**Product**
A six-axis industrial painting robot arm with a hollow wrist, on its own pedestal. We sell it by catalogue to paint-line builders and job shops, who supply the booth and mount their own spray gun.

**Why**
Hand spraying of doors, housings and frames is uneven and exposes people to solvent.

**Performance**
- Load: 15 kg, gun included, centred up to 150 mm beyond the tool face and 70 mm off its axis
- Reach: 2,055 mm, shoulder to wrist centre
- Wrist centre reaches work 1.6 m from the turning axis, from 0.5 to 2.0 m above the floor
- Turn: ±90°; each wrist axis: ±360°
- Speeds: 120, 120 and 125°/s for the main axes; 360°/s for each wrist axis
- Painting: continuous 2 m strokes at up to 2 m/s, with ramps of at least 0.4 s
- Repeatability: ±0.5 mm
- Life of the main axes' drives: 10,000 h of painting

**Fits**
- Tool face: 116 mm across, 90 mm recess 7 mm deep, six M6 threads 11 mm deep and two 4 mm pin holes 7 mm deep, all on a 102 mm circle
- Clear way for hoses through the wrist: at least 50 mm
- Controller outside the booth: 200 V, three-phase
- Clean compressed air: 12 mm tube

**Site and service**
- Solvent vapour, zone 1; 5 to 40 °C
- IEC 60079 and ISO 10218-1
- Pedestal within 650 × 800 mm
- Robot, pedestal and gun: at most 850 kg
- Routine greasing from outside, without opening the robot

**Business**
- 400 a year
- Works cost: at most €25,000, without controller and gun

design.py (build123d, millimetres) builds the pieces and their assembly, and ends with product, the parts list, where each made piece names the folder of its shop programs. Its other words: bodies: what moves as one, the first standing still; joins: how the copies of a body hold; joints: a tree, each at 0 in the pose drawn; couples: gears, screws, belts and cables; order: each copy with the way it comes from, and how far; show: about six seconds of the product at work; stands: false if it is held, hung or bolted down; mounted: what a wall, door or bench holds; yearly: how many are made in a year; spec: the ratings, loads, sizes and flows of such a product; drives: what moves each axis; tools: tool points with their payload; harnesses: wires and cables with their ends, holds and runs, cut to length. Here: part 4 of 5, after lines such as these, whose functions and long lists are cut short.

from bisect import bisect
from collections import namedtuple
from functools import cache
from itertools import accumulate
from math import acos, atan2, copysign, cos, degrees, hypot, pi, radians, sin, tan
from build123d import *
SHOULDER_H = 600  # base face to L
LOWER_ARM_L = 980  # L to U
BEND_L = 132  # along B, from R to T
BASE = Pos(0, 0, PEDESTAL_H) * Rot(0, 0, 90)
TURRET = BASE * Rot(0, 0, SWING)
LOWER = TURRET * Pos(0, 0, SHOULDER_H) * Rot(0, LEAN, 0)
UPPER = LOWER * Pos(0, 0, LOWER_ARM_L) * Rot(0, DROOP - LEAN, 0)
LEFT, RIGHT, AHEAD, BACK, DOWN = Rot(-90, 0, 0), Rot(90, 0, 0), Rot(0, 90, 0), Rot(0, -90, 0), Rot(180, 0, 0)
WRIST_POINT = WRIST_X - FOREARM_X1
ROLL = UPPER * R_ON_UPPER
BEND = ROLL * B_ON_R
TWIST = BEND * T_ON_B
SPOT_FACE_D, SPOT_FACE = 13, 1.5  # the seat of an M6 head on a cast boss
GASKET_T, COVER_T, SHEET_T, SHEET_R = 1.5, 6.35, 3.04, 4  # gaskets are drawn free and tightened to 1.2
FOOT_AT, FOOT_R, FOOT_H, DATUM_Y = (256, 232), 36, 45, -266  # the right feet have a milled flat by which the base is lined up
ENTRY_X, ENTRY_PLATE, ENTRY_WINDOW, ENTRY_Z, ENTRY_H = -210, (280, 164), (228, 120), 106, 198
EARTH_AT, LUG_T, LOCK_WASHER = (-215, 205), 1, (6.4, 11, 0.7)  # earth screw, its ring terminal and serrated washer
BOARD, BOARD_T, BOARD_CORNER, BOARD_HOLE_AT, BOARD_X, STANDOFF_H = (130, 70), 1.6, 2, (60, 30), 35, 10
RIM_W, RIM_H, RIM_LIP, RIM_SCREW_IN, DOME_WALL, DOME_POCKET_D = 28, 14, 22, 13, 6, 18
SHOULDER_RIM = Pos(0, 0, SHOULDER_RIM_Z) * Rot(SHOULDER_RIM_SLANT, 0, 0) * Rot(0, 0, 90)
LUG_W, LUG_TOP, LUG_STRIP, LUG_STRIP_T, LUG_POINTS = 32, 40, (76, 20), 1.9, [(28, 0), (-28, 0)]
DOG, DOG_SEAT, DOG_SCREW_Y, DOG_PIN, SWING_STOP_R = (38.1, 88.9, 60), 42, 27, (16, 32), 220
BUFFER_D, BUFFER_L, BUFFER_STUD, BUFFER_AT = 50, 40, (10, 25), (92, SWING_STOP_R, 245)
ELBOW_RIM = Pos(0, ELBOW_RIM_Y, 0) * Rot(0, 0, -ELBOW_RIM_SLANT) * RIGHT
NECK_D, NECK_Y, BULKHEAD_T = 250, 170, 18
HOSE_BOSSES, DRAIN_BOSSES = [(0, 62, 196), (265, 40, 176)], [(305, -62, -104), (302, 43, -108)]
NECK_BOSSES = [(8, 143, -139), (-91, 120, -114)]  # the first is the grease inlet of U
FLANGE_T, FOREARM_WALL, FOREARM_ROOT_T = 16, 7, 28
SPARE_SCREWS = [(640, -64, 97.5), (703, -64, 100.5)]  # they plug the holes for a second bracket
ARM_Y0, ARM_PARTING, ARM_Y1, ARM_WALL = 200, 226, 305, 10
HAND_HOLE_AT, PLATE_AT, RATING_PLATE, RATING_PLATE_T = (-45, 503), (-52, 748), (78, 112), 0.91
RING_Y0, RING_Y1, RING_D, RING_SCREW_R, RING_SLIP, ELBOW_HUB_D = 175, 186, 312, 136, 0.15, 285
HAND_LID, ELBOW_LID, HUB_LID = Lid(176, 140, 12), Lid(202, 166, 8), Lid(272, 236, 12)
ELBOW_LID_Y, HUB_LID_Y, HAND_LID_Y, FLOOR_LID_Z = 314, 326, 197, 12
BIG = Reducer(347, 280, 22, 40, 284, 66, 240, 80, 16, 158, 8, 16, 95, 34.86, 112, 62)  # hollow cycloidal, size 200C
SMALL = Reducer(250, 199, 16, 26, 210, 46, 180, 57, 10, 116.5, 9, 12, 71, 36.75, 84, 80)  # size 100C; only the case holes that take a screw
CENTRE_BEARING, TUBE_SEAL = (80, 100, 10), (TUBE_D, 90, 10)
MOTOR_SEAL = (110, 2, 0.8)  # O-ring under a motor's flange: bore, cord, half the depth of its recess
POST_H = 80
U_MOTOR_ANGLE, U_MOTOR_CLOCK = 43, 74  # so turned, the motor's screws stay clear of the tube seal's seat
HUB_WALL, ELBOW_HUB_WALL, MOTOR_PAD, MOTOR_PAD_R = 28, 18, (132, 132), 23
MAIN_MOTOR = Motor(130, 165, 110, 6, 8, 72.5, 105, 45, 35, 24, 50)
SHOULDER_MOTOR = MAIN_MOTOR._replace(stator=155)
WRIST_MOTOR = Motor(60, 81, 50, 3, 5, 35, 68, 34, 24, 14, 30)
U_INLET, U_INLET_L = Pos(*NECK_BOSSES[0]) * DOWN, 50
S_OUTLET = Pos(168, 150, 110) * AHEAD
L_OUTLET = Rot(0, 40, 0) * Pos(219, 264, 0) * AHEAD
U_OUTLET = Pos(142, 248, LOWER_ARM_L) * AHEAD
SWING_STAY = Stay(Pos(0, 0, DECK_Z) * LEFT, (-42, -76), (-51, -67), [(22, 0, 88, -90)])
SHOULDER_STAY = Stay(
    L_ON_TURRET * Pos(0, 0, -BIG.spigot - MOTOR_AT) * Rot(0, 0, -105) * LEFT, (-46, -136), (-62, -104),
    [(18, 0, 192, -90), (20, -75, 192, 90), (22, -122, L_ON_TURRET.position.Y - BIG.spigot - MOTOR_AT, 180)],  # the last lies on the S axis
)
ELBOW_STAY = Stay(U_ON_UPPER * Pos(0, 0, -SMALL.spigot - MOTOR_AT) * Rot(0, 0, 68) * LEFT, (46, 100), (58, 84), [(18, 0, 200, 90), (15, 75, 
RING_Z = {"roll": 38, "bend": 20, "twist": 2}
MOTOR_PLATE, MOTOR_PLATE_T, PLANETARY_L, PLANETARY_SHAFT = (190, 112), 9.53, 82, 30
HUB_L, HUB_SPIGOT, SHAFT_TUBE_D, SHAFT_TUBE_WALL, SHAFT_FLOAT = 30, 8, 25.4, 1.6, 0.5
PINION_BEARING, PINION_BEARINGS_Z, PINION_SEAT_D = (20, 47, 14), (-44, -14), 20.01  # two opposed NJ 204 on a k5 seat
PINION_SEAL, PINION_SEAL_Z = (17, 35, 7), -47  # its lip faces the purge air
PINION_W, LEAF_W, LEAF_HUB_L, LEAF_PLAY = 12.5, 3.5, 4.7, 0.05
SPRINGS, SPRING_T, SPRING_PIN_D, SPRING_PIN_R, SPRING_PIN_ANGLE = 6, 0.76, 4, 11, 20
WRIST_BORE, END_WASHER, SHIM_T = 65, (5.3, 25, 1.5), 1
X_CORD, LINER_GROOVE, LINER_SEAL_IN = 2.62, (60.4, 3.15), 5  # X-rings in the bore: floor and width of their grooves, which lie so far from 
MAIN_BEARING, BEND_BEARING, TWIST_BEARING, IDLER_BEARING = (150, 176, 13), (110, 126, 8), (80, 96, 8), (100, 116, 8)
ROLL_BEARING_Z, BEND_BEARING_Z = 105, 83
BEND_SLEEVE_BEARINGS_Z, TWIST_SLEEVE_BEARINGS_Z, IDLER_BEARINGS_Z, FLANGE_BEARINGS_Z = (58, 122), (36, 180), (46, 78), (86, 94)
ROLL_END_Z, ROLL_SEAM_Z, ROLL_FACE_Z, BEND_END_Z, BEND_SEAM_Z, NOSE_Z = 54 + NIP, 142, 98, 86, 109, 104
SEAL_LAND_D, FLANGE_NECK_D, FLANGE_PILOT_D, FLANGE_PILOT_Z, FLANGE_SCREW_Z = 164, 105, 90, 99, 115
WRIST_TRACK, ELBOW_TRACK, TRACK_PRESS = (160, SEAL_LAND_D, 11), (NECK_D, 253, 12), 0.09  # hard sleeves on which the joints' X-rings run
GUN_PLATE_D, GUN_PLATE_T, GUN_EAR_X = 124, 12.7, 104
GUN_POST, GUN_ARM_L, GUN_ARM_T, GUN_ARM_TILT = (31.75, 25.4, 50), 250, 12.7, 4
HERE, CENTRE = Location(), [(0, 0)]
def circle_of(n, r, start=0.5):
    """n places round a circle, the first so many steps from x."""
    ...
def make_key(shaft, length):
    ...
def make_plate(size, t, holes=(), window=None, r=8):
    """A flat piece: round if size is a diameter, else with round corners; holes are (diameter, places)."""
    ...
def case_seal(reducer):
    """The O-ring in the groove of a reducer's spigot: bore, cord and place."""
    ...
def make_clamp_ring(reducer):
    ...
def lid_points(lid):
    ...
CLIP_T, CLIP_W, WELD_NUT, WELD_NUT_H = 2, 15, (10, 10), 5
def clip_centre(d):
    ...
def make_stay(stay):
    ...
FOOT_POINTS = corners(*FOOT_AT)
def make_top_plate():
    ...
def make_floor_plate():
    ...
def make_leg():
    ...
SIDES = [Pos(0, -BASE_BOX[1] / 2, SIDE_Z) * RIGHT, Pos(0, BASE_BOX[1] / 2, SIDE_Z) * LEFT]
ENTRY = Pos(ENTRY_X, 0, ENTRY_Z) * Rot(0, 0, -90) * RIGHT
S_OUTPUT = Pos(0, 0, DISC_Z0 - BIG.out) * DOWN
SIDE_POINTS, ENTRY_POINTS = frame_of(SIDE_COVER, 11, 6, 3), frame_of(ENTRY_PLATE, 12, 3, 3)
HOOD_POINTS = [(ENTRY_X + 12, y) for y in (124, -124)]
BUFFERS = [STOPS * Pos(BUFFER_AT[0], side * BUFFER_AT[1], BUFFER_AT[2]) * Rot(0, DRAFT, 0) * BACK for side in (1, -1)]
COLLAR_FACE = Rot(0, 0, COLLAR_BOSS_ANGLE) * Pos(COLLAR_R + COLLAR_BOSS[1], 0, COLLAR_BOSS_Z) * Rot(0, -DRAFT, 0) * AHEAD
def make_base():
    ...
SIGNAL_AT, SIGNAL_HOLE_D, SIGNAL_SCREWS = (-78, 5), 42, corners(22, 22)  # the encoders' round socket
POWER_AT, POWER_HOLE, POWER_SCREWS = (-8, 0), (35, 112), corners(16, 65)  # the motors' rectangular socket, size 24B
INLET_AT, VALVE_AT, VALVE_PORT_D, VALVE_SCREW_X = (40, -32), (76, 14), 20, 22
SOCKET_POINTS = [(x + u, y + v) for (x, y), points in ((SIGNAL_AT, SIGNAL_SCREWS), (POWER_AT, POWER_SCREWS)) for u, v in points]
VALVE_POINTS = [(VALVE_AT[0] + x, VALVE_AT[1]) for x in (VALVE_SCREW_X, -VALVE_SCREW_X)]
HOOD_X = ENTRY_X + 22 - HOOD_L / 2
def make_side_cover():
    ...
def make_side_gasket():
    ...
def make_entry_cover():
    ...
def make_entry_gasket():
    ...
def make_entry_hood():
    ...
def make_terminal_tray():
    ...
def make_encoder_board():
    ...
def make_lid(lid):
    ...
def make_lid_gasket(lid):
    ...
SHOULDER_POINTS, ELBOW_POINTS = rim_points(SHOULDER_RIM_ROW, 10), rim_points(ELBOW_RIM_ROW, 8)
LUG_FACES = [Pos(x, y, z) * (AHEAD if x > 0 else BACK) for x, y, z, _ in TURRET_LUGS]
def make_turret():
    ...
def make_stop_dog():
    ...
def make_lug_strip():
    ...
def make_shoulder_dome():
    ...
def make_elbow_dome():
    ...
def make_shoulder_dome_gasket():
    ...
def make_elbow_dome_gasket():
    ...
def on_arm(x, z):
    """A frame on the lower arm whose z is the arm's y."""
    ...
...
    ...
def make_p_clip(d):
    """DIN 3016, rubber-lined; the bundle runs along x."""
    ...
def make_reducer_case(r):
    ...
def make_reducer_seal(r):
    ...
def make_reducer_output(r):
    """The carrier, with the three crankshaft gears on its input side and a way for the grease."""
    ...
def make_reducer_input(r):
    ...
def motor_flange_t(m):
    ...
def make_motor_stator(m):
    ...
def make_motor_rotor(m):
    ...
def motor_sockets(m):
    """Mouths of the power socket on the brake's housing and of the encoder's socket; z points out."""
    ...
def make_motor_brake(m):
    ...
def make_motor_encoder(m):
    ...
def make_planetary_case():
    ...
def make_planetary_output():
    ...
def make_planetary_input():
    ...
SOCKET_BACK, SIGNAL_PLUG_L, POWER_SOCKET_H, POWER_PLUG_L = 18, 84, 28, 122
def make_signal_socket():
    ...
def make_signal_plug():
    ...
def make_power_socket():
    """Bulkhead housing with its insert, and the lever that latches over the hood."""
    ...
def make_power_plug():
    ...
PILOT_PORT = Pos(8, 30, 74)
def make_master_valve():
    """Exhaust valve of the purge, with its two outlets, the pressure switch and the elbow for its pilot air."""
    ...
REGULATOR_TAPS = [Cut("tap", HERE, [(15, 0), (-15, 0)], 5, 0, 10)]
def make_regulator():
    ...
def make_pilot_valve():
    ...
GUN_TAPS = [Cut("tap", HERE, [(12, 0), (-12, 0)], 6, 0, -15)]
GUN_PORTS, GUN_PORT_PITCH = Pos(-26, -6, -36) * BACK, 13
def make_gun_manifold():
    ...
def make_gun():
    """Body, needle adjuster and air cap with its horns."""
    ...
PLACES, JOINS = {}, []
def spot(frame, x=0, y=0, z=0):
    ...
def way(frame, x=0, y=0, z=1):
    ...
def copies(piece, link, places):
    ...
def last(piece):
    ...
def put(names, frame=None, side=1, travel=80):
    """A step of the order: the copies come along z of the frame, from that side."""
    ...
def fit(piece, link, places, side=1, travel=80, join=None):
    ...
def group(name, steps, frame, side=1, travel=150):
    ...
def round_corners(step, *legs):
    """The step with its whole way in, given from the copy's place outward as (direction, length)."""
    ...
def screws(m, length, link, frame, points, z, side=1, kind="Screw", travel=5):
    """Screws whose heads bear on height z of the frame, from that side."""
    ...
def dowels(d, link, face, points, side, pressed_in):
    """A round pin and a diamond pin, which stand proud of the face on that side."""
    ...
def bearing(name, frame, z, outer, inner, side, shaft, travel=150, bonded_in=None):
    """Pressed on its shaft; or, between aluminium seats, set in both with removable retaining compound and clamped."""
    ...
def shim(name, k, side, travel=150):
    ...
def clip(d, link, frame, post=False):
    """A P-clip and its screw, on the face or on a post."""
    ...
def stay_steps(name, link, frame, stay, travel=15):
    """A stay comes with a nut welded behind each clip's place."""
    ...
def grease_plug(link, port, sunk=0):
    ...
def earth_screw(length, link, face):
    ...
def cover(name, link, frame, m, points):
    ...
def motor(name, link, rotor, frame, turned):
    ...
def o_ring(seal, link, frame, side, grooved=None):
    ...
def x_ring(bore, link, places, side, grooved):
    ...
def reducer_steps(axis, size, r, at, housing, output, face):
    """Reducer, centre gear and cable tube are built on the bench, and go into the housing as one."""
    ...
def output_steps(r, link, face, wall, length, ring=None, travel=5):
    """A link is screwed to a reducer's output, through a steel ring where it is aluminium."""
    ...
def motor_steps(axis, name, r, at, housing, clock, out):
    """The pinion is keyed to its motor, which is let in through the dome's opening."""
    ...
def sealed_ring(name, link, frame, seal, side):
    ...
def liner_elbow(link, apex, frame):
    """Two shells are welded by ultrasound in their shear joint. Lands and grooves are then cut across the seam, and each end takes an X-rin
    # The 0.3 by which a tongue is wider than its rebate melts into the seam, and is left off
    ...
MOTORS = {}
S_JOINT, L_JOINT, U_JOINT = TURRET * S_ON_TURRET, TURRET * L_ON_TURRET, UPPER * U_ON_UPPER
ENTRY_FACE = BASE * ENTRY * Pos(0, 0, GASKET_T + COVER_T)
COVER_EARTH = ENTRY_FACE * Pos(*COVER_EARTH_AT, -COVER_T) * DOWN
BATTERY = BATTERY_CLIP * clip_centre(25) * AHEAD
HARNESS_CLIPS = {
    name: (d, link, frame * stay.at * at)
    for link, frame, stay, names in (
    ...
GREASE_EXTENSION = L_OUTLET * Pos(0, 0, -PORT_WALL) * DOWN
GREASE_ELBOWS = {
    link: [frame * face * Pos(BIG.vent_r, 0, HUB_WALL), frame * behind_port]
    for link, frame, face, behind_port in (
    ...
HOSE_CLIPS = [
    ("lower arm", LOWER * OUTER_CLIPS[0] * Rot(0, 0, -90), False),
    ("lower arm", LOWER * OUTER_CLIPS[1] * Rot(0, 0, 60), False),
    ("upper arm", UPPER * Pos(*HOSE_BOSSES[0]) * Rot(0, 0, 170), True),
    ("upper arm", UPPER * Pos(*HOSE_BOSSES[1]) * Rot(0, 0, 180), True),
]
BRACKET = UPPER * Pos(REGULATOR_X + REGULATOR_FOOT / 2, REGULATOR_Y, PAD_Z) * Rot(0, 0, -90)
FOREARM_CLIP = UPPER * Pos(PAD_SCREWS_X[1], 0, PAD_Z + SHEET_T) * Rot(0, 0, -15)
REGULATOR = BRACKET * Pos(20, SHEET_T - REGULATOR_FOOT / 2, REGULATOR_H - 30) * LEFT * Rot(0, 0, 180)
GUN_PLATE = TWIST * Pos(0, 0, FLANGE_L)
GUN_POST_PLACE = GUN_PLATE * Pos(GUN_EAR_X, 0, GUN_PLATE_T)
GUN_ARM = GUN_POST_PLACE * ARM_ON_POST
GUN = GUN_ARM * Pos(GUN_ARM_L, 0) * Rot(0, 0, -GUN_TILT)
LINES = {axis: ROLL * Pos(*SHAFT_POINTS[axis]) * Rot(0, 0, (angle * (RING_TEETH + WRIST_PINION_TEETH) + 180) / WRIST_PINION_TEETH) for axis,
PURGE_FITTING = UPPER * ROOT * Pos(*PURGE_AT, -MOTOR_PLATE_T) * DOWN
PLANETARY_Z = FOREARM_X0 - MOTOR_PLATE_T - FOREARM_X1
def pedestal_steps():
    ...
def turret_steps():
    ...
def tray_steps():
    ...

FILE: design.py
def foot_steps():
    """The turret hangs by its hoist rings while the base is bolted to its reducer from below."""
    return [
        *turret_steps(),
        *group("base box", [fit("Base", "base", BASE, 0), fit("Stop buffer", "base", [BASE * at for at in BUFFERS], 1, BUFFER_STUD[1] + 1)], BASE, -1),
        *earth_screw(10, "base", BASE * Pos(*EARTH_AT, FOOT_H)),
        screws(6, 10, "base", BASE * COLLAR_FACE, CENTRE, -SPOT_FACE, kind="Bright screw"),
        *output_steps(BIG, "base", BASE * S_OUTPUT, HUB_WALL, 50, travel=180),
        *stay_steps("Swing stay", "base", BASE, SWING_STAY, 200),
        fit("Grease elbow", "base", GREASE_ELBOWS["base"][0], 1, 200),
        round_corners(fit("Grease elbow", "base", GREASE_ELBOWS["base"][1], 1, 50), (way(BASE * SIDES[1]), 200)),
        grease_plug("base", BASE * S_OUTLET),
        *cover("Hub", "base", BASE * Pos(0, 0, FLOOR_LID_Z) * DOWN, 5, lid_points(HUB_LID)),
    ]

def lower_arm_steps():
    caps = [LOWER * at for at in (BUTTON, *EYE_FACES[:2])]
    return [
        fit("Lower arm", "lower arm", LOWER, 0),
        *sealed_ring("Elbow ring", "lower arm", LOWER * ELBOW_HUB, ELBOW_SEAL, -1),
        screws(6, 20, "lower arm", LOWER * ELBOW_HUB, RING_POINTS, RING_Y0, -1, "Button screw"),
        fit("Rating plate", "lower arm", LOWER * on_arm(*PLATE_AT) * Pos(0, 0, ARM_Y0) * DOWN, join=("glue", "Lower arm")),
        *(step for at in caps for step in (fit("Boss cap", "lower arm", at), screws(6, 12, "lower arm", at, CENTRE, 3, kind="Button screw"))),
        grease_plug("lower arm", LOWER * L_OUTLET, 2),
        grease_plug("lower arm", LOWER * U_OUTLET, 4),
    ]


def hub_grease_steps():
    extension, (on_reducer, on_extension), out = LOWER * GREASE_EXTENSION, GREASE_ELBOWS["lower arm"], way(LOWER * HUB)
    through_hub = (out, 15), (way(extension), 110), (out, 100)
    return [
        fit("Grease elbow", "lower arm", on_reducer, 1, 120),
        round_corners(fit("Grease extension", "lower arm", extension, 1, 10), *through_hub),
        round_corners(fit("Grease elbow", "lower arm", on_extension, 1, 10), *through_hub),
    ]


def elbow_steps():
    return [
        fit("Elbow housing", "upper arm", UPPER, 0),
        fit("Elbow seal track", "upper arm", UPPER * Pos(0, NECK_Y + 1) * LEFT, join=("press", "Elbow housing")),
        *reducer_steps("elbow", "Small", SMALL, U_JOINT, "upper arm", "lower arm", LOWER * U_OUTPUT),
        *(fit("Boss cap", "upper arm", UPPER * Pos(*p) * DOWN) for p in DRAIN_BOSSES),
        *(screws(6, 12, "upper arm", UPPER * Pos(*p) * DOWN, CENTRE, 3, kind="Button screw") for p in DRAIN_BOSSES),
        *(screws(6, 10, "upper arm", UPPER * Pos(*p) * DOWN, CENTRE, -SPOT_FACE, kind="Bright screw") for p in NECK_BOSSES[1:]),
        grease_plug("upper arm", UPPER * U_INLET),
    ]


def drive_line_steps(axis):
    """A pinion's shaft goes into the forearm from the front, its drive shaft from the back; this floats on its two splines."""
    at, link, name = LINES[axis], f"{axis} shaft", f"{axis.title()} pinion shaft"
    gear, (rear, front) = at * Pos(0, 0, RING_Z[axis]), PINION_BEARINGS_Z
    leaf = [
        fit("Scissors leaf", link, gear * Pos(0, 0, PINION_W + LEAF_PLAY), 0),
        fit("Hardened pin 4x8", link, gear * Pos(*LEAF_PIN[0], PINS_TOP - 8), join=("press", "Scissors leaf")),
    ]
    shaft = [
        fit(name, link, at, 0),
        bearing("Pinion bearing", at, front, "upper arm", link, -1, name),
        fit("Pinion spacer", link, at, -1),
        bearing("Pinion bearing", at, rear, "upper arm", link, -1, name),
        fit("Circlip", link, at * Pos(0, 0, CIRCLIP_Z), -1, join=("snap", name)),
        fit("Hardened pin 4x16", link, gear * Pos(*PINION_PIN[0], PINS_TOP - 16), join=("press", name)),
        *group(f"{axis} leaf", leaf, at),
        *(fit("Scissors spring", link, gear * Pos(0, 0, PINION_W + LEAF_PLAY + LEAF_W + k * SPRING_T)) for k in range(SPRINGS)),
        fit("End washer", link, gear * Pos(0, 0, STUB_L)),
        screws(5, 12, link, gear, CENTRE, STUB_L + END_WASHER[2], kind="Button screw"),
    ]
    tube = [
        fit("Shaft tube", link, at * Pos(0, 0, SHAFT_Z0 + HUB_L - HUB_SPIGOT), 0),
        *(fit("Shaft hub", link, end, -1, join=("weld", "Shaft tube")) for end in (at * Pos(0, 0, SHAFT_Z0), at * Pos(0, 0, SHAFT_Z1) * DOWN)),  # TIG
    ]
    return [
        fit("Pinion seal", "upper arm", at * Pos(0, 0, PINION_SEAL_Z) * DOWN, -1, join=("press", "Forearm")),
        *group(name.lower(), shaft, at),
        *group(f"{axis} drive shaft", tube, at, -1, 460),
    ]


def wrist_motor_steps(axis):
    case = ROLL * Pos(*SHAFT_POINTS[axis], PLANETARY_Z) * Rot(0, 0, -90)
    frame, rotor = case * Pos(0, 0, -PLANETARY_L), f"{axis} rotor"
    unit = copies("Planetary case", "upper arm", case) + copies("Planetary input", rotor, case)
    unit += copies("Planetary output", f"{axis} shaft", LINES[axis] * Pos(0, 0, PLANETARY_Z))
    steps = [
        put(unit, case, -1),
        screws(5, 12, "upper arm", case, circle_of(4, 26), MOTOR_PLATE_T - PLANETARY_SUNK),
        put(motor("Wrist motor", "upper arm", rotor, frame, frame), frame, -1),  # the gearbox's own clamping hub grips the motor's shaft
    ]
    MOTORS[axis] = frame, last("Wrist motor brake"), last("Wrist motor encoder")
    return steps + [screws(5, 16, "upper arm", frame, circle_of(4, WRIST_MOTOR.screw_r), -motor_flange_t(WRIST_MOTOR), -1)]


def forearm_steps():
    """The wrist goes on before the motors, so that the drive shafts can be turned by hand to find each mesh."""
    liner = [fit("Wrist liner", "upper arm", ROLL, 0), o_ring(LINER_FLANGE_SEAL, "upper arm", ROLL, -1, "Wrist liner"), x_ring(60, "upper arm", ROLL * Pos(0, 0, LINER_SEAL_Z), 1, "Wrist liner")]
    plate = [fit("Motor plate", "upper arm", UPPER * ROOT, 0), fit("Purge fitting", "upper arm", PURGE_FITTING), *(step for axis in LINES for step in wrist_motor_steps(axis))]
    return [
        fit("Forearm", "upper arm", UPPER, 0),
        *dowels(6, "upper arm", ROLL, WRIST_DOWELS, 1, "Forearm"),
        *(step for pair in (ROOT_DOWELS, PLATE_DOWELS) for step in dowels(6, "upper arm", UPPER * ROOT, pair, -1, "Forearm")),
        *(screws(6, 10, "upper arm", UPPER * Pos(*p), CENTRE, 0, kind="Bright screw") for p in SPARE_SCREWS),
        *(step for axis in LINES for step in drive_line_steps(axis)),
        *group("liner", liner, ROLL, 1, 80),
        fit("End washer", "upper arm", [ROLL * Pos(*p) for p in LINER_POINTS]),
        screws(5, 10, "upper arm", ROLL, LINER_POINTS, END_WASHER[2]),
        *group("wrist", wrist_steps(), ROLL, 1, 200),
        screws(5, 20, "upper arm", ROLL, WRIST_REAR_POINTS, 5 - FLANGE_T, -1),
        screws(5, 50, "upper arm", ROLL, WRIST_FRONT_POINTS, 40, travel=40),
        *group("wrist motors", plate, ROLL, -1),
        screws(6, 20, "upper arm", UPPER * ROOT, PLATE_POINTS, -MOTOR_PLATE_T, -1),
    ]


def wrist_steps():
    flange = [
        fit("Twist bevel", "twist", TWIST, 0),
        *(bearing("Bearing 100", TWIST, z, "bend", "twist", 1, "Twist bevel") for z in FLANGE_BEARINGS_Z),
        *sealed_ring("Nose ring", "bend", TWIST, TWIST_SEAL, 1),
        fit("Pin 6x16", "twist", TWIST * Pos(*FLANGE_DOWEL[0], FLANGE_RECESS_Z - 8), join=("press", "Twist bevel")),
        fit("Tool flange", "twist", TWIST),
        screws(5, 25, "twist", TWIST, FLANGE_POINTS, FLANGE_SCREW_Z),
        *liner_elbow("bend", BEND * Pos(0, 0, BEND_L) * Rot(0, 0, 180), TWIST),
    ]
    idler = [fit("Idler bevel", "idler", BEND, 0)]
    for k, side in enumerate((-1, 1)):
        idler += [shim("Idler shim", k, side), bearing("Bearing 100", BEND, IDLER_BEARINGS_Z[k], "bend", "idler", side, "Idler bevel")]
    bend = [
        fit("Bend housing", "bend", TWIST, 0),
        fit("Wrist seal track", "bend", BEND * Pos(0, 0, BEND_SEAM_Z) * DOWN, join=("press", "Bend housing")),
        *group("flange", flange, TWIST),
        screws(3, 12, "bend", TWIST, NOSE_RING_POINTS, NOSE_Z + 4.5),
        *sealed_ring("Bend ring", "roll", BEND, BEND_SEAL, -1),
        bearing("Bearing 150", BEND, BEND_BEARING_Z, "roll", "bend", -1, "Bend housing", bonded_in="Roll housing-1"),
        *group("idler", idler, BEND, -1),
        fit("Bend bevel", "bend", BEND, -1),
        screws(4, 16, "bend", BEND, SPIGOT_POINTS, 76, -1),
        *liner_elbow("roll", ROLL * Pos(0, 0, WRIST_POINT), BEND),
    ]
    sleeves = [
        fit("Twist sleeve", "twist sleeve", ROLL, 0),
        shim("Twist shim", 1, -1, 200),
        bearing("Bearing 80", ROLL, TWIST_SLEEVE_BEARINGS_Z[1], "bend sleeve", "twist sleeve", -1, "Twist sleeve", 200),
        fit("Bend sleeve", "bend sleeve", ROLL, -1, 200),
        bearing("Bearing 80", ROLL, TWIST_SLEEVE_BEARINGS_Z[0], "bend sleeve", "twist sleeve", -1, "Twist sleeve"),
        shim("Twist shim", 0, -1),
        shim("Bend shim", 1, -1),
        bearing("Bearing 110", ROLL, BEND_SLEEVE_BEARINGS_Z[1], "roll", "bend sleeve", -1, "Bend sleeve"),
        fit("Bend spacer", "bend sleeve", ROLL, -1, 150),
        fit("Outer bend spacer", "roll", ROLL, -1, 150),
        bearing("Bearing 110", ROLL, BEND_SLEEVE_BEARINGS_Z[0], "roll", "bend sleeve", -1, "Bend sleeve"),
        shim("Bend shim", 0, -1),
    ]
    return [
        fit("Roll housing", "roll", ROLL, 0),
        fit("Wrist seal track", "roll", ROLL * Pos(0, 0, ROLL_SEAM_Z) * DOWN, 1, 110, ("press", "Roll housing")),
        *group("bend", bend, BEND),
        screws(4, 12, "roll", BEND, BEND_RING_POINTS, ROLL_FACE_Z + 5.5),
        *sealed_ring("Roll ring", "upper arm", ROLL, ROLL_SEAL, -1),
        bearing("Bearing 150", ROLL, ROLL_BEARING_Z, "upper arm", "roll", -1, "Roll housing", bonded_in="Wrist base-1"),
        fit("Roll spacer", "roll", ROLL, -1),
        *group("sleeves", sleeves, ROLL, -1, 200),
        fit("Roll shim", "roll", ROLL * Pos(0, 0, ROLL_SHIM_Z), -1),
        fit("Roll ring gear", "roll", ROLL, -1),
        screws(4, 16, "roll", ROLL, SPIGOT_POINTS, ROLL_GEAR_SEAT, -1),
        fit("Bend ring gear", "bend sleeve", ROLL, -1),
        screws(4, 12, "bend sleeve", ROLL, BEND_GEAR_POINTS, RING_Z["bend"] + RECESS, -1),
        fit("Twist ring gear", "twist sleeve", ROLL, -1),
        screws(4, 12, "twist sleeve", ROLL, TWIST_GEAR_POINTS, RING_Z["twist"] + RECESS, -1),
        fit("Wrist base", "upper arm", ROLL, -1, 140),
        screws(5, 50, "upper arm", ROLL, ROLL_RING_POINTS, 80, -1),
        *(fit("Grease plug", link, at * Pos(0, 0, -0.5)) for link, at in (("upper arm", ROLL * SPUR_PORT), ("roll", ROLL * ROLL_PORT), ("bend", TWIST * BEND_PORT))),
    ]


def gun_steps():
    return [
        fit("Gun plate", "twist", GUN_PLATE, 0),
        *dowels(4, "twist", GUN_PLATE, TOOL_PINS, -1, "Gun plate"),
        fit("Gun post", "twist", GUN_POST_PLACE),
        screws(6, 25, "twist", GUN_POST_PLACE, GUN_POST_POINTS, -GUN_PLATE_T, -1),
        fit("Gun arm", "twist", GUN_ARM),
        screws(6, 25, "twist", GUN_ARM, GUN_ARM_POINTS, GUN_ARM_T),
        put(copies("Gun manifold", "twist", GUN) + copies("Spray gun", "twist", GUN), GUN, -1),
        screws(6, 25, "twist", GUN, GUN_TAPS[0].points, GUN_ARM_T),
    ]


def wiring_steps():
    """The harness comes with the entry cover. Once it is drawn in, its clips are closed, and the board is plugged outside the base."""
    entry = [
        fit("Entry cover", "base", BASE * ENTRY * Pos(0, 0, GASKET_T), 0),
        fit("Signal socket", "base", ENTRY_FACE * Pos(*SIGNAL_AT)),
        fit("Power socket", "base", ENTRY_FACE * Pos(*POWER_AT)),
        screws(4, 10, "base", ENTRY_FACE, SOCKET_POINTS, 4),
        fit("Air inlet", "base", ENTRY_FACE * Pos(*INLET_AT)),
        *earth_screw(8, "base", COVER_EARTH),
    ]
    return [
        fit("Entry gasket", "base", BASE * ENTRY, 1, 30),
        *group("entry", entry, ENTRY_FACE, 1, 40),
        screws(6, 16, "base", ENTRY_FACE, ENTRY_POINTS, 0, kind="Button screw"),
        fit("Master valve", "base", ENTRY_FACE * Pos(*VALVE_AT)),
        screws(5, 16, "base", ENTRY_FACE, VALVE_POINTS, 10),
        *(step for name, place in HARNESS_CLIPS.items() if name != "above S" for step in clip(*place)),
        *(round_corners(step, (way(TURRET, -1, 0, 0), 20), (way(TURRET), 400)) for step in clip(*HARNESS_CLIPS["above S"])),
        *earth_screw(10, "lower arm", LOWER * ARM_EARTH),
        *tray_steps(),
    ]


def closing_steps():
    domes = (("Shoulder", "turret", TURRET * SHOULDER_RIM, 8, SHOULDER_POINTS), ("Elbow", "upper arm", UPPER * ELBOW_RIM, 6, ELBOW_POINTS))
    steps = []
    for name, link, rim, m, points in domes:
        steps += [fit(f"{name} dome gasket", link, rim, 1, 200), fit(f"{name} dome", link, rim * Pos(0, 0, GASKET_T), 1, 200), screws(m, 25, link, rim, points, GASKET_T + RIM_H - 1, kind="Dome screw")]
    return steps + [
        *(step for side in SIDES for step in cover("Side", "base", BASE * side, 6, SIDE_POINTS)),
        *cover("Hub", "lower arm", LOWER * HUB * Pos(0, 0, HUB_LID_Y), 5, lid_points(HUB_LID)),
        *cover("Elbow hub", "lower arm", LOWER * ELBOW_HUB * Pos(0, 0, ELBOW_LID_Y), 5, lid_points(ELBOW_LID)),
        *cover("Hand hole", "lower arm", LOWER * HAND_HOLE * Pos(0, 0, HAND_LID_Y) * DOWN, 5, lid_points(HAND_LID)),
        fit("Signal plug", "base", ENTRY_FACE * Pos(*SIGNAL_AT)),
        fit("Power plug", "base", ENTRY_FACE * Pos(*POWER_AT), join=("clamp", "Power socket")),
        fit("Entry hood", "base", BASE * Pos(HOOD_X, 0, ENTRY_H + SHEET_T) * DOWN, -1, 30) | {"from": way(BASE, -1, 0, 0), "travel": 150},
        screws(6, 12, "base", BASE, HOOD_POINTS, ENTRY_H + SHEET_T, kind="Button screw"),
    ]


def dressing_steps():
    """Once the hoist rings and eyebolts are out, their threads are covered."""
    lugs = [TURRET * face for face in LUG_FACES]
    return [
        *(step for at in lugs for step in (fit("Lug strip", "turret", at), screws(6, 12, "turret", at, LUG_POINTS, LUG_STRIP_T, kind="Button screw"))),
        fit("Eye plug", "lower arm", [LOWER * at for at in EYE_FACES[2:]], 1, 15),
        *(fit("Clamp post", link, at, 1, 15) for link, at, post in HOSE_CLIPS if post),
        *(step for link, at, post in HOSE_CLIPS for step in clip(25, link, at, post)),
        fit("Regulator bracket", "upper arm", BRACKET),
        screws(6, 12, "upper arm", BRACKET, REGULATOR_FOOT_POINTS[:1], SHEET_T),
        *clip(20, "upper arm", FOREARM_CLIP),
        put(copies("Paint regulator", "upper arm", REGULATOR) + copies("Pilot valve", "upper arm", REGULATOR), REGULATOR),
        screws(5, 10, "upper arm", REGULATOR, REGULATOR_TAPS[0].points, -SHEET_T, -1),
        *group("gun", gun_steps(), TWIST, 1, 40),
        screws(6, 20, "twist", GUN_PLATE, TOOL_POINTS, GUN_PLATE_T),
    ]


ORDER = [
    *pedestal_steps(),
    *group("foot", foot_steps(), BASE),
    fit("Washer M16", "base", [BASE * Pos(*p, FOOT_H) for p in FOOT_POINTS]),
    screws(16, 70, "base", BASE, FOOT_POINTS, FOOT_H + 3),
    *group("lower arm", lower_arm_steps(), L_JOINT),
    *output_steps(BIG, "lower arm", LOWER * L_OUTPUT, HUB_WALL, 60, "Large clamp ring"),
    *hub_grease_steps(),
    *group("elbow", elbow_steps(), U_JOINT, -1),
    *output_steps(SMALL, "lower arm", LOWER * U_OUTPUT, ELBOW_HUB_WALL, 45, "Small clamp ring"),
    *group("forearm", forearm_steps(), ROLL, 1, 240),
    screws(8, 35, "upper arm", UPPER * ROOT, ROOT_POINTS, -BULKHEAD_T, -1, travel=170),
    *motor_steps("elbow", "Main motor", SMALL, U_JOINT, "upper arm", U_MOTOR_CLOCK, [(way(U_JOINT, z=-1), 200)]),
    *stay_steps("Elbow stay", "upper arm", UPPER, ELBOW_STAY),
    *wiring_steps(),
    *closing_steps(),
    *dressing_steps(),
]


# ================================================================ wiring
# The controller, with its six amplifiers and the stop circuit that drops motor and brake power, stands outside the booth.
# 200 V three-phase, 5 kVA: amplifiers -> power cable -> Power socket -> each motor's U, V, W and earth (16.5, 7.6 and 2.8 A).
# 24 V, 4 A: brake outputs -> the same socket -> each motor's brake; and the purge's pressure switch, through its barrier.
# 24 V, 0.15 A: controller -> encoder cable -> Signal socket -> fuse and converter on the encoder board.
# 5 V, 0.6 A: that converter -> six encoders; their data goes back in screened twisted pairs.
# 3.6 V: back-up battery -> diode on the encoder board -> six encoders, which count turns while the power is off.
# Earth: its own lead to the base; a core to each motor, which bonds turret and upper arm; and from the two terminals
# on the power socket's frame, a wire each to the entry cover and the lower arm.
# Screens: each encoder's case -> drain wire -> frame net of the encoder board -> its brass spacers, tray and base, and by
# a pin of the Signal socket to the controller. The power cable's screen ends in the gland of its hood.
# In the arm the motors have loose fine-stranded cores, which bear twist. The clips are closed with each joint at mid-range;
# on the axes alone, the bundle then twists by 90 degrees in 380 at S, 75 in 370 at L and 84 in 330 at U.
# Air: purge air -> Air inlet -> tube to the forearm -> back through elbow, arm, turret and base -> Master valve,
# which the pilot air opens for the purge; shut, it holds the overpressure.
AXIS_LETTERS = dict(zip(("swing", "shoulder", "elbow", "roll", "bend", "twist"), "SLURBT"))
Lead = namedtuple("Lead", "mm2 amps plug")
MAIN_LEAD, WRIST_LEAD, BRAKE_MM2 = Lead(2.5, 7.6, "Powerpole 2x3"), Lead(0.5, 2.8, "Mini-Fit 2x3"), 0.5
LEADS = dict(zip("SLURBT", (MAIN_LEAD, Lead(6, 16.5, "Powerpole 2x3"), MAIN_LEAD, *[WRIST_LEAD] * 3)))
# The power socket's contacts: a module of four of 40 A each for S, L and U, whose peaks are 22, 35 and 22 A;
# two modules of twelve of 10 A for the wrist motors (5.4 A at peak) and the brakes; and the frame's earth terminals.
POWER_MODULES_Y = [14.7 * (k - 2.5) for k in range(5)]
POWER_CONTACTS = [(7.5 * k - 11.25, y) for y in POWER_MODULES_Y[:3] for k in range(4)]
POWER_CONTACTS += [(4.6 * k - 11.5, y + row) for y in POWER_MODULES_Y[3:] for row in (-3, 3) for k in range(6)]
POWER_EARTHS = [(0, 50), (0, -50)]
PAIR_COLOURS = "white brown green yellow grey pink blue violet orange turquoise white-green brown-green".split()


def end(on, by, frame, **more):
    return {"on": on, "by": by, "at": spot(frame), "out": way(frame), "row": way(frame, 1, 0, 0), **more}


def ring_end(on, face, out):
    return {"on": on, "by": "ring M6", "at": spot(face), "out": out, "row": way(face)}


def open_end(frame, at, out, **more):
    return {"by": "open", "at": spot(frame, *at), "out": way(frame, *out), **more}


def held(d, frame, post=False, later=False):
    place = frame * Pos(0, 0, POST_H * post)
    k = next(k for k, other in enumerate(PLACES[f"P-clip {d}"], 1) if spot(other) == spot(place))
    return {"by": f"P-clip {d}-{k}", **({"after": f"P-clip {d}-{k}"} if later else {}), "at": spot(place * clip_centre(d)), "along": way(place, 1, 0, 0)}


def breakout(frame, at, along):
    return {"at": spot(frame, *at), "along": way(frame, *along)}


def led(frame, *points):
    return [spot(frame, *p) for p in points]


def covered(cover, *via):
    return {"via": list(via), "cover": cover}


def hose(kind, d, start, stop, colour="black"):
    return {"kind": f"{kind} {colour}", "d": d, "from": start, "to": stop}


def power_cores(letter):
    """A motor's six cores as net, pin of the base's socket, pin of the motor, colour, size and current."""
    lead, k = LEADS[letter], list(LEADS).index(letter)
    cores = [(net, colour, lead.mm2, lead.amps * (net != "PE")) for net, colour in (("U", "red"), ("V", "white"), ("W", "blue"), ("PE", "green-yellow"))]
    cores += [(net, colour, BRAKE_MM2, 0.6) for net, colour in (("BRAKE", "brown"), ("BRAKE_0V", "black"))]
    contacts = [4 * k + pin for pin in (1, 2, 3, 4)] + [4 * len(LEADS) + 2 * k + pin for pin in (1, 2)]
    return [[f"{letter}_{net}", str(contacts[pin]), str(pin + 1), *more] for pin, (net, *more) in enumerate(cores)]


def trunk_cores():
    """The screen's drain wire, six data pairs and the supply, from the controller to the encoder board."""
    nets = ["FG", *(f"{letter}_D{pole}" for letter in LEADS for pole in "NP"), "GND", "+24V_IN"]
    cores = zip(nets, ["clear", *PAIR_COLOURS, "black", "red"], [0, *[0.02] * len(PAIR_COLOURS), 0.15, 0.15])
    return [[net, str(pin), str(pin), colour, amps] for pin, (net, colour, amps) in enumerate(cores, 1)]


def behind_entry(at):
    return ENTRY_FACE * Pos(*at, -SOCKET_BACK) * DOWN


def power_contact(at):
    return behind_entry((POWER_AT[0] + at[0], POWER_AT[1] + at[1]))


def arm_harness():
    pins = {str(k): spot(power_contact(at)) for k, at in enumerate(POWER_CONTACTS, 1)} | {"PE": spot(power_contact(POWER_EARTHS[0]))}
    ends = {
        "power": end("Power socket-1", "lead", behind_entry(POWER_AT), pins=pins, fitted_in_place=True),
        "signal": end("Signal socket-1", "lead", behind_entry(SIGNAL_AT), pitch=1.5, fitted_in_place=True),
        "air": end("Air inlet-1", "fitting", behind_entry(INLET_AT)),
        "trunk": {"board": "Encoder board-1", "ref": "J7"},
        "purge": end("Purge fitting-1", "fitting", PURGE_FITTING * Pos(0, 0, 18)),
        "bond": ring_end("Lower arm-1", LOWER * ARM_EARTH, way(LOWER)),
    }
    cables = [{"kind": "7x2x0.14 screened twisted pair cable", "d": 6.6, "from": "signal", "to": "trunk", "cores": trunk_cores()}, hose("PU hose 8x6", 8, "air", "purge", "blue")]
    wires = [["PE", "power.PE", "bond.1", "1.5 mm2 PTFE flex green-yellow"]]
    for k, (axis, letter) in enumerate(AXIS_LETTERS.items()):
        (frame, brake, encoder), lead = MOTORS[axis], LEADS[letter]
        sockets = motor_sockets(SHOULDER_MOTOR if letter == "L" else MAIN_MOTOR if letter in "SU" else WRIST_MOTOR)
        ends[f"{letter} motor"] = end(brake, lead.plug, frame * sockets[0], mm2=lead.mm2, keyed="by the lead's length and its sleeve")
        ends[f"{letter} encoder"] = end(encoder, "Micro-Fit 2x4", frame * sockets[1], keyed="by the lead's length and its sleeve")
        ends[f"{letter} header"] = {"board": "Encoder board-1", "ref": f"J{k + 1}", "keyed": "by its sleeve"}
        wires += [[net, f"power.{contact}", f"{letter} motor.{pin}", f"{mm2} mm2 PTFE flex {colour}", amps] for net, contact, pin, colour, mm2, amps in power_cores(letter)]
        signal = [("FG", "clear", 0), ("+5V", "red", 0.1), ("GND", "black", 0.1), ("BAT", "orange", 0.01), ("GND", "grey", 0.01), (f"{letter}_DP", "blue", 0.02), (f"{letter}_DN", "white", 0.02)]
        cores = [[net, str(pin), str(pin), *more] for pin, (net, *more) in enumerate(signal, 1)]  # the first is the screen's drain wire
        cables.append({"kind": "3x2x0.14 screened twisted pair robot cable", "d": 4.3, "from": f"{letter} header", "to": f"{letter} encoder", "cores": cores})
    holds = {name: held(d, at, later=True) for name, (d, _, at) in HARNESS_CLIPS.items()}
    holds["fan"] = breakout(BASE, (25, -105, 110), (0, -1, 0))
    runs = [
        covered("ties", "power", 240, *led(BASE, (-130, 4, 80), (-50, 0, 40)), "below S"),
        ["air", 240, *led(BASE, (-130, -34, 58), (-45, -14, 36)), "below S"],
        ["signal", 605, *led(BASE, (-130, 95, 105), (40, 90, 80), (75, -20, 70), (35, -140, 85)), "trunk"],
        covered("ties", "fan", 170, *led(BASE, (19, -70, 76), (9, -35, 42)), "below S"),
        *(["fan", 120, f"{letter} header"] for letter in LEADS),
        ["below S", 397, "above S"],
        covered("sleeve", "above S", 275, *led(TURRET, (-14, 0, 555), (-70, -12, 610), (-135, -32, 595)), "S motor"),
        ["above S", 265, *led(TURRET, (-18, -8, 555), (-65, -35, 620), (-115, -58, 610)), "S encoder"],
        covered("ties", "above S", 170, *led(TURRET, (-2, -14, 514)), "turret"),
        covered("sleeve", "turret", 240, *led(TURRET, (22, -185, 555), (42, -165, 625), (75, -136, 655)), "L motor"),
        ["turret", 215, *led(TURRET, (20, -190, 550), (52, -190, 605), (90, -170, 624)), "L encoder"],
        covered("ties", "turret", 140, *led(TURRET, (0, -188, 562)), "before L"),
        ["before L", 878, *led(TURRET, (0, 60, SHOULDER_H)), *led(LOWER, (0, 235, 0), (9, 283, 50), (16, 278, 115), (5, 272, 200)), "arm"],
        ["arm", 830, *led(LOWER, (0, 272, 800), (14, 281, LOWER_ARM_L - 100), (9, 282, LOWER_ARM_L - 45), (0, 240, LOWER_ARM_L)), *led(UPPER, (0, 105, 0)), "behind U"],
        ["arm", 110, *led(LOWER, (-28, 272, 545)), "bond"],
        covered("sleeve", "behind U", 140, *led(UPPER, (35, -138, 11)), "U motor"),
        ["behind U", 145, *led(UPPER, (38, -142, 27)), "U encoder"],
        covered("ties", "behind U", 168, *led(UPPER, (34, -143, -16)), "elbow"),
        covered("sleeve", "elbow", 175, *led(UPPER, (90, -22, -55), (145, -4, -74)), "R motor"),
        covered("sleeve", "elbow", 205, *led(UPPER, (85, 0, -45), (150, 55, -58)), "B motor"),
        covered("sleeve", "elbow", 162, *led(UPPER, (95, -38, -42), (155, -56, -55)), "T motor"),
        ["elbow", 150, *led(UPPER, (85, -22, -52), (128, -4, -72)), "R encoder"],
        ["elbow", 190, *led(UPPER, (80, 0, -42), (128, 50, -54)), "B encoder"],
        ["elbow", 145, *led(UPPER, (90, -30, -42), (135, -48, -54)), "T encoder"],
        ["elbow", 325, *led(UPPER, (110, 15, -60), (200, 34, -55)), "purge"],
    ]
    return {"name": "Arm", "after": "Master valve-1", "ends": ends, "holds": holds, "runs": runs, "cables": cables, "wires": wires}


def grease_hose(name, link, length):
    fittings = [f"Grease elbow-{PLACES['Grease elbow'].index(at) + 1}" for at in GREASE_ELBOWS[link]]
    ends = {key: end(on, "fitting", at * GREASE_ELBOW_MOUTH) for key, on, at in zip(("reducer", "port"), fittings, GREASE_ELBOWS[link])}
    return {"name": name, "after": fittings[1], "ends": ends, "runs": [["reducer", length, "port"]], "cables": [hose("PU hose 8x6", 8, "reducer", "port", "white")]}


def cover_bond():
    ends = {"socket": end("Power socket-1", "screw", power_contact(POWER_EARTHS[1])), "cover": ring_end("Entry cover-1", COVER_EARTH, way(COVER_EARTH, 1, 0, 0.5))}
    return {"name": "Cover bond", "after": "Air inlet-1", "ends": ends, "runs": [["socket", 80, "cover"]], "wires": [["PE", "socket.1", "cover.1", "2.5 mm2 flex green-yellow"]]}


def battery_lead():
    ends = {"pack": end("Back-up battery-1", "lead", BATTERY * Pos(0, 0, 25)), "board": {"board": "Encoder board-1", "ref": "J8"}}
    wires = [["PACK1", "pack.1", "board.1", "AWG24 red", 0.01], ["GND", "pack.2", "board.2", "AWG24 black", 0.01]]
    return {"name": "Battery lead", "after": "Back-up battery-1", "ends": ends, "runs": [{"via": ["pack", 60, "board"], "cover": "twisted"}], "wires": wires}

def supply_lines():
    """Two braided cables, two air tubes and the pressure switch's lead fall to the floor and go on to the controller."""
    signal_plug = end("Signal socket-1", "M40 19", ENTRY_FACE * Pos(*SIGNAL_AT, SIGNAL_PLUG_L), drawn="Signal plug-1")
    power_plug = end("Power socket-1", "heavy-duty", ENTRY_FACE * Pos(*POWER_AT, POWER_PLUG_L), drawn="Power plug-1", amps=40)  # the contacts of S, L and U
    power = [[net, pin, pin, f"{colour} {mm2} mm2", amps] for letter in LEADS for net, pin, _, colour, mm2, amps in power_cores(letter)]
    power.append(["PE", "PE", "PE", "green-yellow 6 mm2", 0])
    lines = [
        ("Encoder cable", signal_plug, {"kind": "7x2x0.5 screened twisted pair cable", "d": 22, "cores": trunk_cores()}, 955, [(-120, -410, 670), (-235, -415, 540), (-300, -385, 200)], (-480, -400, 16)),
        ("Power cable", power_plug, {"kind": "5x6+8x2.5+24x0.5 screened hybrid cable", "d": 30, "cores": power}, 1000, [(-60, -475, 655), (-185, -470, 515), (-255, -425, 200)], (-450, -460, 20)),
        ("Purge air", end("Air inlet-1", "fitting", ENTRY_FACE * Pos(*INLET_AT, 26)), {"kind": "PA hose 12x9 white", "d": 12}, 1005, [(10, -370, 620), (-90, -400, 480), (-180, -400, 120)], (-400, -500, 8)),
        ("Pilot air", end("Master valve-1", "fitting", ENTRY_FACE * Pos(*VALVE_AT) * PILOT_PORT), {"kind": "PA hose 6x4 white", "d": 6}, 1070, [(58, -390, 675), (-55, -420, 470), (-145, -430, 105)], (-380, -545, 5)),
        ("Pressure switch", end("Master valve-1", "lead", ENTRY_FACE * Pos(*VALVE_AT, 84)), {"kind": "2x0.75 cable", "d": 6, "amps": 0.02}, 1020, [(45, -385, 650), (-70, -410, 470), (-160, -415, 110)], (-390, -525, 5)),
    ]
    return [
        {
            "name": name,
            "ends": {"robot": start, "controller": open_end(HERE, far, (1, 0.3, 0))},
            "runs": [{"via": ["robot", length, *led(HERE, *points), "controller"]} | ({"cover": "grey braid"} if "cable" in name else {})],
            "cables": [cable | {"from": "robot", "to": "controller"}],
        }
        for name, start, cable, length, points, far in lines
    ]


def earth_lead():
    ends = {"base": ring_end("Base-1", BASE * Pos(*EARTH_AT, FOOT_H), way(BASE, -1, -0.3, 0.25)), "bar": open_end(HERE, (-480, -365, 4), (1, -0.1, 0))}
    run = ["base", 860, *led(HERE, (-175, -330, 625), (-195, -378, 520), (-290, -362, 130)), "bar"]
    return {"name": "Earth lead", "ends": ends, "runs": [run], "wires": [["PE", "base.1", "bar.1", "6 mm2 green-yellow"]]}


def paint_hoses():
    """Paint and air come from the booth's wall, climb the lower arm, arch over the elbow and pass through the hollow wrist."""
    ends = {
        "wall": open_end(TURRET, (-620, 230, 470), (1, 0, -1.1)),
        "inlet": end("Paint regulator-1", "fitting", REGULATOR * Pos(0, 40, 14) * LEFT),
        "outlet": end("Paint regulator-1", "fitting", REGULATOR * Pos(36, 0, 14) * AHEAD),
        "pilot": end("Pilot valve-1", "fitting", REGULATOR * Pos(0, 62, 38) * LEFT),
        "gun": end("Gun manifold-1", "fitting", GUN * GUN_PORTS, pitch=GUN_PORT_PITCH),
    }
    holds = {f"clip {k}": held(25, at, post) for k, (_, at, post) in enumerate(HOSE_CLIPS, 1)}
    holds["forearm"] = held(20, FOREARM_CLIP)
    runs = [
        {"via": ["wall", 1490, *led(TURRET, (-480, 230, 330), (-280, 265, 228), (-90, 380, 330), (-45, 375, 700)), "clip 1"], "cover": "white ties"},
        {"via": ["clip 1", 420, "clip 2"], "cover": "white ties"},
        {"via": ["clip 2", 1070, *led(LOWER, (-280, 270, 1030), (-160, 250, 1240), (-40, 150, 1290)), "clip 3"], "cover": "white ties"},
        {"via": ["clip 3", 275, *led(UPPER, (135, 25, 312)), "clip 4"], "cover": "white ties"},
        ["clip 4", 310, *led(UPPER, (380, -20, 320), (460, -45, 335)), "inlet"],
        ["clip 4", 350, *led(UPPER, (390, -10, 345), (485, -45, 360)), "pilot"],
        ["clip 4", 360, *led(UPPER, (370, 40, 225), (470, 45, 145)), "forearm"],
        ["outlet", 260, *led(UPPER, (490, 55, 218), (475, 65, 165), (510, 35, 134)), "forearm"],
        ["forearm", 1060, *led(ROLL, (-8, 0, -130), (0, 0, 0), (0, 0, WRIST_POINT - 40)), spot(BEND, 0, 0, BEND_L / 2), *led(TWIST, (0, 0, 45), (0, 0, 150), (25, 0, 270)), "gun"],
    ]
    cables = [
        hose("PFA hose 6x4", 6, "wall", "inlet", "white"),
        hose("PU hose 6x4", 6, "wall", "pilot", "white"),
        hose("PFA hose 6x4", 6, "outlet", "gun", "white"),  # paint
        hose("PU hose 10x7", 10, "wall", "gun"),  # atomising air
        hose("PU hose 10x7", 10, "wall", "gun"),  # fan air
        hose("PU hose 6x4", 6, "wall", "gun"),  # trigger air
    ]
    return {"name": "Paint hoses", "ends": ends, "holds": holds, "runs": runs, "cables": cables}


HARNESSES = [arm_harness(), cover_bond(), battery_lead(), *supply_lines(), earth_lead(), paint_hoses()]
HARNESSES += [grease_hose("Swing grease", "base", 165), grease_hose("Shoulder grease", "lower arm", 84)]


def placed(piece, shape):
    return [place * shape for place in PLACES[piece]]


if __name__ == "__main__":
    assembly = Compound(children=[
        *placed("Floor plate", make_floor_plate()),  # Floor plate
        *placed("Leg", make_leg()),  # Leg
        *placed("Top plate", make_top_plate()),  # Top plate
        *placed("Turret", make_turret()),  # Turret
        *placed("Stop dog", make_stop_dog()),  # Stop dog
        *placed("Lug strip", make_lug_strip()),  # Lug strip
        *placed("Large centre gear", make_centre_gear(BIG)),  # Large centre gear
        *placed("Large cable tube", make_cable_tube(BIG)),  # Large cable tube
        *placed("Motor pinion", make_motor_pinion()),  # Motor pinion
        *placed("Pinion washer", make_pinion_washer()),  # Pinion washer
        *placed("Terminal tray", make_terminal_tray()),  # Terminal tray
        *placed("Encoder board", make_encoder_board()),  # Encoder board
        *placed("Base", make_base()),  # Base
        *placed("Hub gasket", make_lid_gasket(HUB_LID)),  # Hub gasket
        *placed("Hub cover", make_lid(HUB_LID)),  # Hub cover
        *placed("Lower arm", make_lower_arm()),  # Lower arm
        *placed("Large clamp ring", make_clamp_ring(BIG)),  # Large clamp ring
        *placed("Small clamp ring", make_clamp_ring(SMALL)),  # Small clamp ring
        *placed("Elbow ring", make_elbow_ring()),  # Elbow ring
        *placed("Elbow seal track", make_seal_track(ELBOW_TRACK)),  # Elbow seal track
        *placed("Rating plate", make_rating_plate()),  # Rating plate
        *placed("Boss cap", make_boss_cap()),  # Boss cap
        *placed("Elbow housing", make_elbow_housing()),  # Elbow housing
        *placed("Small centre gear", make_centre_gear(SMALL)),  # Small centre gear
        *placed("Small cable tube", make_cable_tube(SMALL)),  # Small cable tube
        *placed("Forearm", make_forearm()),  # Forearm
        *placed("Roll pinion shaft", make_pinion_shaft("roll")),  # Roll pinion shaft
        *placed("Pinion spacer", make_pinion_spacer()),  # Pinion spacer
        *placed("Scissors leaf", make_scissors_leaf()),  # Scissors leaf
        *placed("Shaft tube", make_shaft_tube()),  # Shaft tube
        *placed("Shaft hub", make_shaft_hub()),  # Shaft hub
        *placed("Scissors spring", make_scissors_spring()),  # Scissors spring
        *placed("Bend pinion shaft", make_pinion_shaft("bend")),  # Bend pinion shaft
        *placed("Twist pinion shaft", make_pinion_shaft("twist")),  # Twist pinion shaft
        *placed("Wrist liner", make_wrist_liner()),  # Wrist liner
        *placed("Motor plate", make_motor_plate()),  # Motor plate
        *placed("Twist bevel", make_twist_bevel()),  # Twist bevel
        *placed("Nose ring", make_nose_ring()),  # Nose ring
        *placed("Tool flange", make_tool_flange()),  # Tool flange
        *placed("Liner shell", make_liner_shell()),  # Liner shell
        *placed("Bend shim", make_shim(BEND_BEARING)),  # Bend shim
        *placed("Twist shim", make_shim(TWIST_BEARING)),  # Twist shim
        *placed("Idler shim", make_shim(IDLER_BEARING)),  # Idler shim
        *placed("Wrist seal track", make_seal_track(WRIST_TRACK)),  # Wrist seal track
        *placed("Idler bevel", make_idler_bevel()),  # Idler bevel
        *placed("Bend housing", make_bend_housing()),  # Bend housing
        *placed("Bend ring", make_bend_ring()),  # Bend ring
        *placed("Bend bevel", make_bend_bevel()),  # Bend bevel
        *placed("Twist sleeve", make_twist_sleeve()),  # Twist sleeve
        *placed("Bend sleeve", make_bend_sleeve()),  # Bend sleeve
        *placed("Bend spacer", make_bend_spacer(INNER_SPACER)),  # Bend spacer
        *placed("Outer bend spacer", make_bend_spacer(OUTER_SPACER)),  # Outer bend spacer
        *placed("Roll shim", make_roll_shim()),  # Roll shim
        *placed("Roll housing", make_roll_housing()),  # Roll housing
        *placed("Roll ring", make_roll_ring()),  # Roll ring
        *placed("Roll spacer", make_roll_spacer()),  # Roll spacer
        *placed("Roll ring gear", make_ring_gear("roll")),  # Roll ring gear
        *placed("Bend ring gear", make_ring_gear("bend")),  # Bend ring gear
        *placed("Twist ring gear", make_ring_gear("twist")),  # Twist ring gear
        *placed("Wrist base", make_wrist_base()),  # Wrist base
        *placed("Entry gasket", make_entry_gasket()),  # Entry gasket
        *placed("Entry cover", make_entry_cover()),  # Entry cover
        *placed("Shoulder dome gasket", make_shoulder_dome_gasket()),  # Shoulder dome gasket
        *placed("Shoulder dome", make_shoulder_dome()),  # Shoulder dome
        *placed("Elbow dome gasket", make_elbow_dome_gasket()),  # Elbow dome gasket
        *placed("Elbow dome", make_elbow_dome()),  # Elbow dome
        *placed("Side gasket", make_side_gasket()),  # Side gasket
        *placed("Side cover", make_side_cover()),  # Side cover
        *placed("Elbow hub gasket", make_lid_gasket(ELBOW_LID)),  # Elbow hub gasket
        *placed("Elbow hub cover", make_lid(ELBOW_LID)),  # Elbow hub cover
        *placed("Hand hole gasket", make_lid_gasket(HAND_LID)),  # Hand hole gasket
        *placed("Hand hole cover", make_lid(HAND_LID)),  # Hand hole cover
        *placed("Entry hood", make_entry_hood()),  # Entry hood
        *placed("Regulator bracket", make_regulator_bracket()),  # Regulator bracket
        *placed("Gun plate", make_gun_plate()),  # Gun plate
        *placed("Gun post", make_gun_post()),  # Gun post
        *placed("Gun arm", make_gun_arm()),  # Gun arm
        *placed("Swing stay", make_stay(SWING_STAY)),  # Swing stay
        *placed("Shoulder stay", make_stay(SHOULDER_STAY)),  # Shoulder stay
        *placed("Elbow stay", make_stay(ELBOW_STAY)),  # Elbow stay
        *placed("Large reducer case", make_reducer_case(BIG)),  # Large reducer case
        *placed("Large reducer seal", make_reducer_seal(BIG)),  # Large reducer seal
        *placed("Large reducer output", make_reducer_output(BIG)),  # Large reducer output
        *placed("Large reducer input", make_reducer_input(BIG)),  # Large reducer input
        *placed("O-ring 275", make_o_ring(*case_seal(BIG)[:2])),  # O-ring 275
        *placed("Centre bearing outer ring", make_race(*CENTRE_BEARING)),  # Centre bearing outer ring
        *placed("Centre bearing inner ring", make_inner_ring(*CENTRE_BEARING)),  # Centre bearing inner ring
        *placed("Tube seal", make_lip_seal(*TUBE_SEAL)),  # Tube seal
        *placed("Grease plug", make_grease_plug()),  # Grease plug
        *placed("Eye plug", make_grease_plug()),  # Eye plug
        *placed("Grease elbow", make_grease_elbow()),  # Grease elbow
        *placed("Grease extension", make_grease_extension()),  # Grease extension
        *placed("Main motor stator", make_motor_stator(MAIN_MOTOR)),  # Main motor stator
        *placed("Main motor brake", make_motor_brake(MAIN_MOTOR)),  # Main motor brake
        *placed("Main motor encoder", make_motor_encoder(MAIN_MOTOR)),  # Main motor encoder
        *placed("Main motor rotor", make_motor_rotor(MAIN_MOTOR)),  # Main motor rotor
        *placed("O-ring 110", make_o_ring(*MOTOR_SEAL[:2])),  # O-ring 110
        *placed("Key 8x7x32", make_key(MAIN_MOTOR.shaft_d, MOTOR_KEY_L)),  # Key 8x7x32
        *placed("Shoulder motor stator", make_motor_stator(SHOULDER_MOTOR)),  # Shoulder motor stator
        *placed("Shoulder motor brake", make_motor_brake(SHOULDER_MOTOR)),  # Shoulder motor brake
        *placed("Shoulder motor encoder", make_motor_encoder(SHOULDER_MOTOR)),  # Shoulder motor encoder
        *placed("Shoulder motor rotor", make_motor_rotor(SHOULDER_MOTOR)),  # Shoulder motor rotor
        *placed("Clamp post", make_hexagon(10, POST_H, (6, 10), (6, 14))),  # Clamp post
        *placed("P-clip 22", make_p_clip(22)),  # P-clip 22
        *placed("P-clip 18", make_p_clip(18)),  # P-clip 18
        *placed("P-clip 15", make_p_clip(15)),  # P-clip 15
        *placed("Stop buffer", make_buffer()),  # Stop buffer
        *placed("Pin 16x32", make_ring(0, DOG_PIN[0], 0, DOG_PIN[1])),  # Pin 16x32
        *placed("Lock washer", make_ring(*LOCK_WASHER[:2], 0, LOCK_WASHER[2])),  # Lock washer
        *placed("Board spacer", make_hexagon(5.5, STANDOFF_H, bore=(3, STANDOFF_H))),  # Board spacer
        *placed("P-clip 25", make_p_clip(25)),  # P-clip 25
        *placed("Back-up battery", make_ring(0, 25, -25, 25)),  # Back-up battery
        *placed("Nut M6", make_hexagon(10, 5.2, bore=(6, 5.2))),  # Nut M6
        *placed("Weld nut", make_plate(WELD_NUT, WELD_NUT_H, window=6, r=1)),  # Weld nut
        *placed("Washer M16", make_ring(17, 30, 0, 3)),  # Washer M16
        *placed("X-ring 253", make_x_ring(*ELBOW_SEAL[:2])),  # X-ring 253
        *placed("Small reducer case", make_reducer_case(SMALL)),  # Small reducer case
        *placed("Small reducer seal", make_reducer_seal(SMALL)),  # Small reducer seal
        *placed("Small reducer output", make_reducer_output(SMALL)),  # Small reducer output
        *placed("Small reducer input", make_reducer_input(SMALL)),  # Small reducer input
        *placed("O-ring 194", make_o_ring(*case_seal(SMALL)[:2])),  # O-ring 194
        *placed("Pin 6x16", make_ring(0, 6, 0, 16)),  # Pin 6x16
        *placed("Diamond pin 6x16", make_diamond_pin(6)),  # Diamond pin 6x16
        *placed("Pinion bearing outer ring", make_race(*PINION_BEARING)),  # Pinion bearing outer ring
        *placed("Pinion bearing inner ring", make_inner_ring(*PINION_BEARING)),  # Pinion bearing inner ring
        *placed("Pinion seal", make_lip_seal(*PINION_SEAL)),  # Pinion seal
        *placed("Hardened pin 4x16", make_ring(0, SPRING_PIN_D, 0, 16)),  # Hardened pin 4x16
        *placed("Hardened pin 4x8", make_ring(0, SPRING_PIN_D, 0, 8)),  # Hardened pin 4x8
        *placed("Circlip", make_circlip()),  # Circlip
        *placed("End washer", make_ring(*END_WASHER[:2], 0, END_WASHER[2])),  # End washer
        *placed("Purge fitting", make_hexagon(12, 18, (8, 8), (5, 26))),  # Purge fitting
        *placed("Planetary case", make_planetary_case()),  # Planetary case
        *placed("Planetary input", make_planetary_input()),  # Planetary input
        *placed("Planetary output", make_planetary_output()),  # Planetary output
        *placed("Wrist motor stator", make_motor_stator(WRIST_MOTOR)),  # Wrist motor stator
        *placed("Wrist motor brake", make_motor_brake(WRIST_MOTOR)),  # Wrist motor brake
        *placed("Wrist motor encoder", make_motor_encoder(WRIST_MOTOR)),  # Wrist motor encoder
        *placed("Wrist motor rotor", make_motor_rotor(WRIST_MOTOR)),  # Wrist motor rotor
        *placed("Bearing 100 outer ring", make_race(*IDLER_BEARING)),  # Bearing 100 outer ring
        *placed("Bearing 100 inner ring", make_inner_ring(*IDLER_BEARING)),  # Bearing 100 inner ring
        *placed("O-ring 82", make_o_ring(*LINER_FLANGE_SEAL[:2])),  # O-ring 82
        *placed("X-ring 60", make_x_ring(WRIST_BORE - 2 * X_CORD, X_CORD)),  # X-ring 60
        *placed("X-ring 105", make_x_ring(*TWIST_SEAL[:2])),  # X-ring 105
        *placed("X-ring 164", make_x_ring(*ROLL_SEAL[:2])),  # X-ring 164
        *placed("Bearing 150 outer ring", make_race(*MAIN_BEARING)),  # Bearing 150 outer ring
        *placed("Bearing 150 inner ring", make_inner_ring(*MAIN_BEARING)),  # Bearing 150 inner ring
        *placed("Bearing 80 outer ring", make_race(*TWIST_BEARING)),  # Bearing 80 outer ring
        *placed("Bearing 80 inner ring", make_inner_ring(*TWIST_BEARING)),  # Bearing 80 inner ring
        *placed("Bearing 110 outer ring", make_race(*BEND_BEARING)),  # Bearing 110 outer ring
        *placed("Bearing 110 inner ring", make_inner_ring(*BEND_BEARING)),  # Bearing 110 inner ring
        *placed("Signal socket", make_signal_socket()),  # Signal socket
        *placed("Power socket", make_power_socket()),  # Power socket
        *placed("Air inlet", make_hexagon(21, 26, (16, 18), (8, 44))),  # Air inlet
        *placed("Master valve", make_master_valve()),  # Master valve
        *placed("Signal plug", make_signal_plug()),  # Signal plug
        *placed("Power plug", make_power_plug()),  # Power plug
        *placed("P-clip 20", make_p_clip(20)),  # P-clip 20
        *placed("Paint regulator", make_regulator()),  # Paint regulator
        *placed("Pilot valve", make_pilot_valve()),  # Pilot valve
        *placed("Pin 4x16", make_ring(0, 4, 0, 16)),  # Pin 4x16
        *placed("Diamond pin 4x16", make_diamond_pin(4)),  # Diamond pin 4x16
        *placed("Gun manifold", make_gun_manifold()),  # Gun manifold
        *placed("Spray gun", make_gun()),  # Spray gun
        *placed("Screw M6x16", make_screw(6, 16)),  # Screw M6x16
        *placed("Screw M16x60", make_screw(16, 60)),  # Screw M16x60
        *placed("Screw M8x25", make_screw(8, 25)),  # Screw M8x25
        *placed("Screw M6x12", make_screw(6, 12)),  # Screw M6x12
        *placed("Screw M12x45", make_screw(12, 45)),  # Screw M12x45
        *placed("Screw M3x6", make_screw(3, 6)),  # Screw M3x6
        *placed("Screw M6x10", make_screw(6, 10)),  # Screw M6x10
        *placed("Screw M4x10", make_screw(4, 10)),  # Screw M4x10
        *placed("Screw M16x50", make_screw(16, 50)),  # Screw M16x50
        *placed("Button screw M5x16", make_screw(5, 16, button=True)),  # Button screw M5x16
        *placed("Screw M16x70", make_screw(16, 70)),  # Screw M16x70
        *placed("Button screw M6x20", make_screw(6, 20, button=True)),  # Button screw M6x20
        *placed("Button screw M6x12", make_screw(6, 12, button=True)),  # Button screw M6x12
        *placed("Screw M10x45", make_screw(10, 45)),  # Screw M10x45
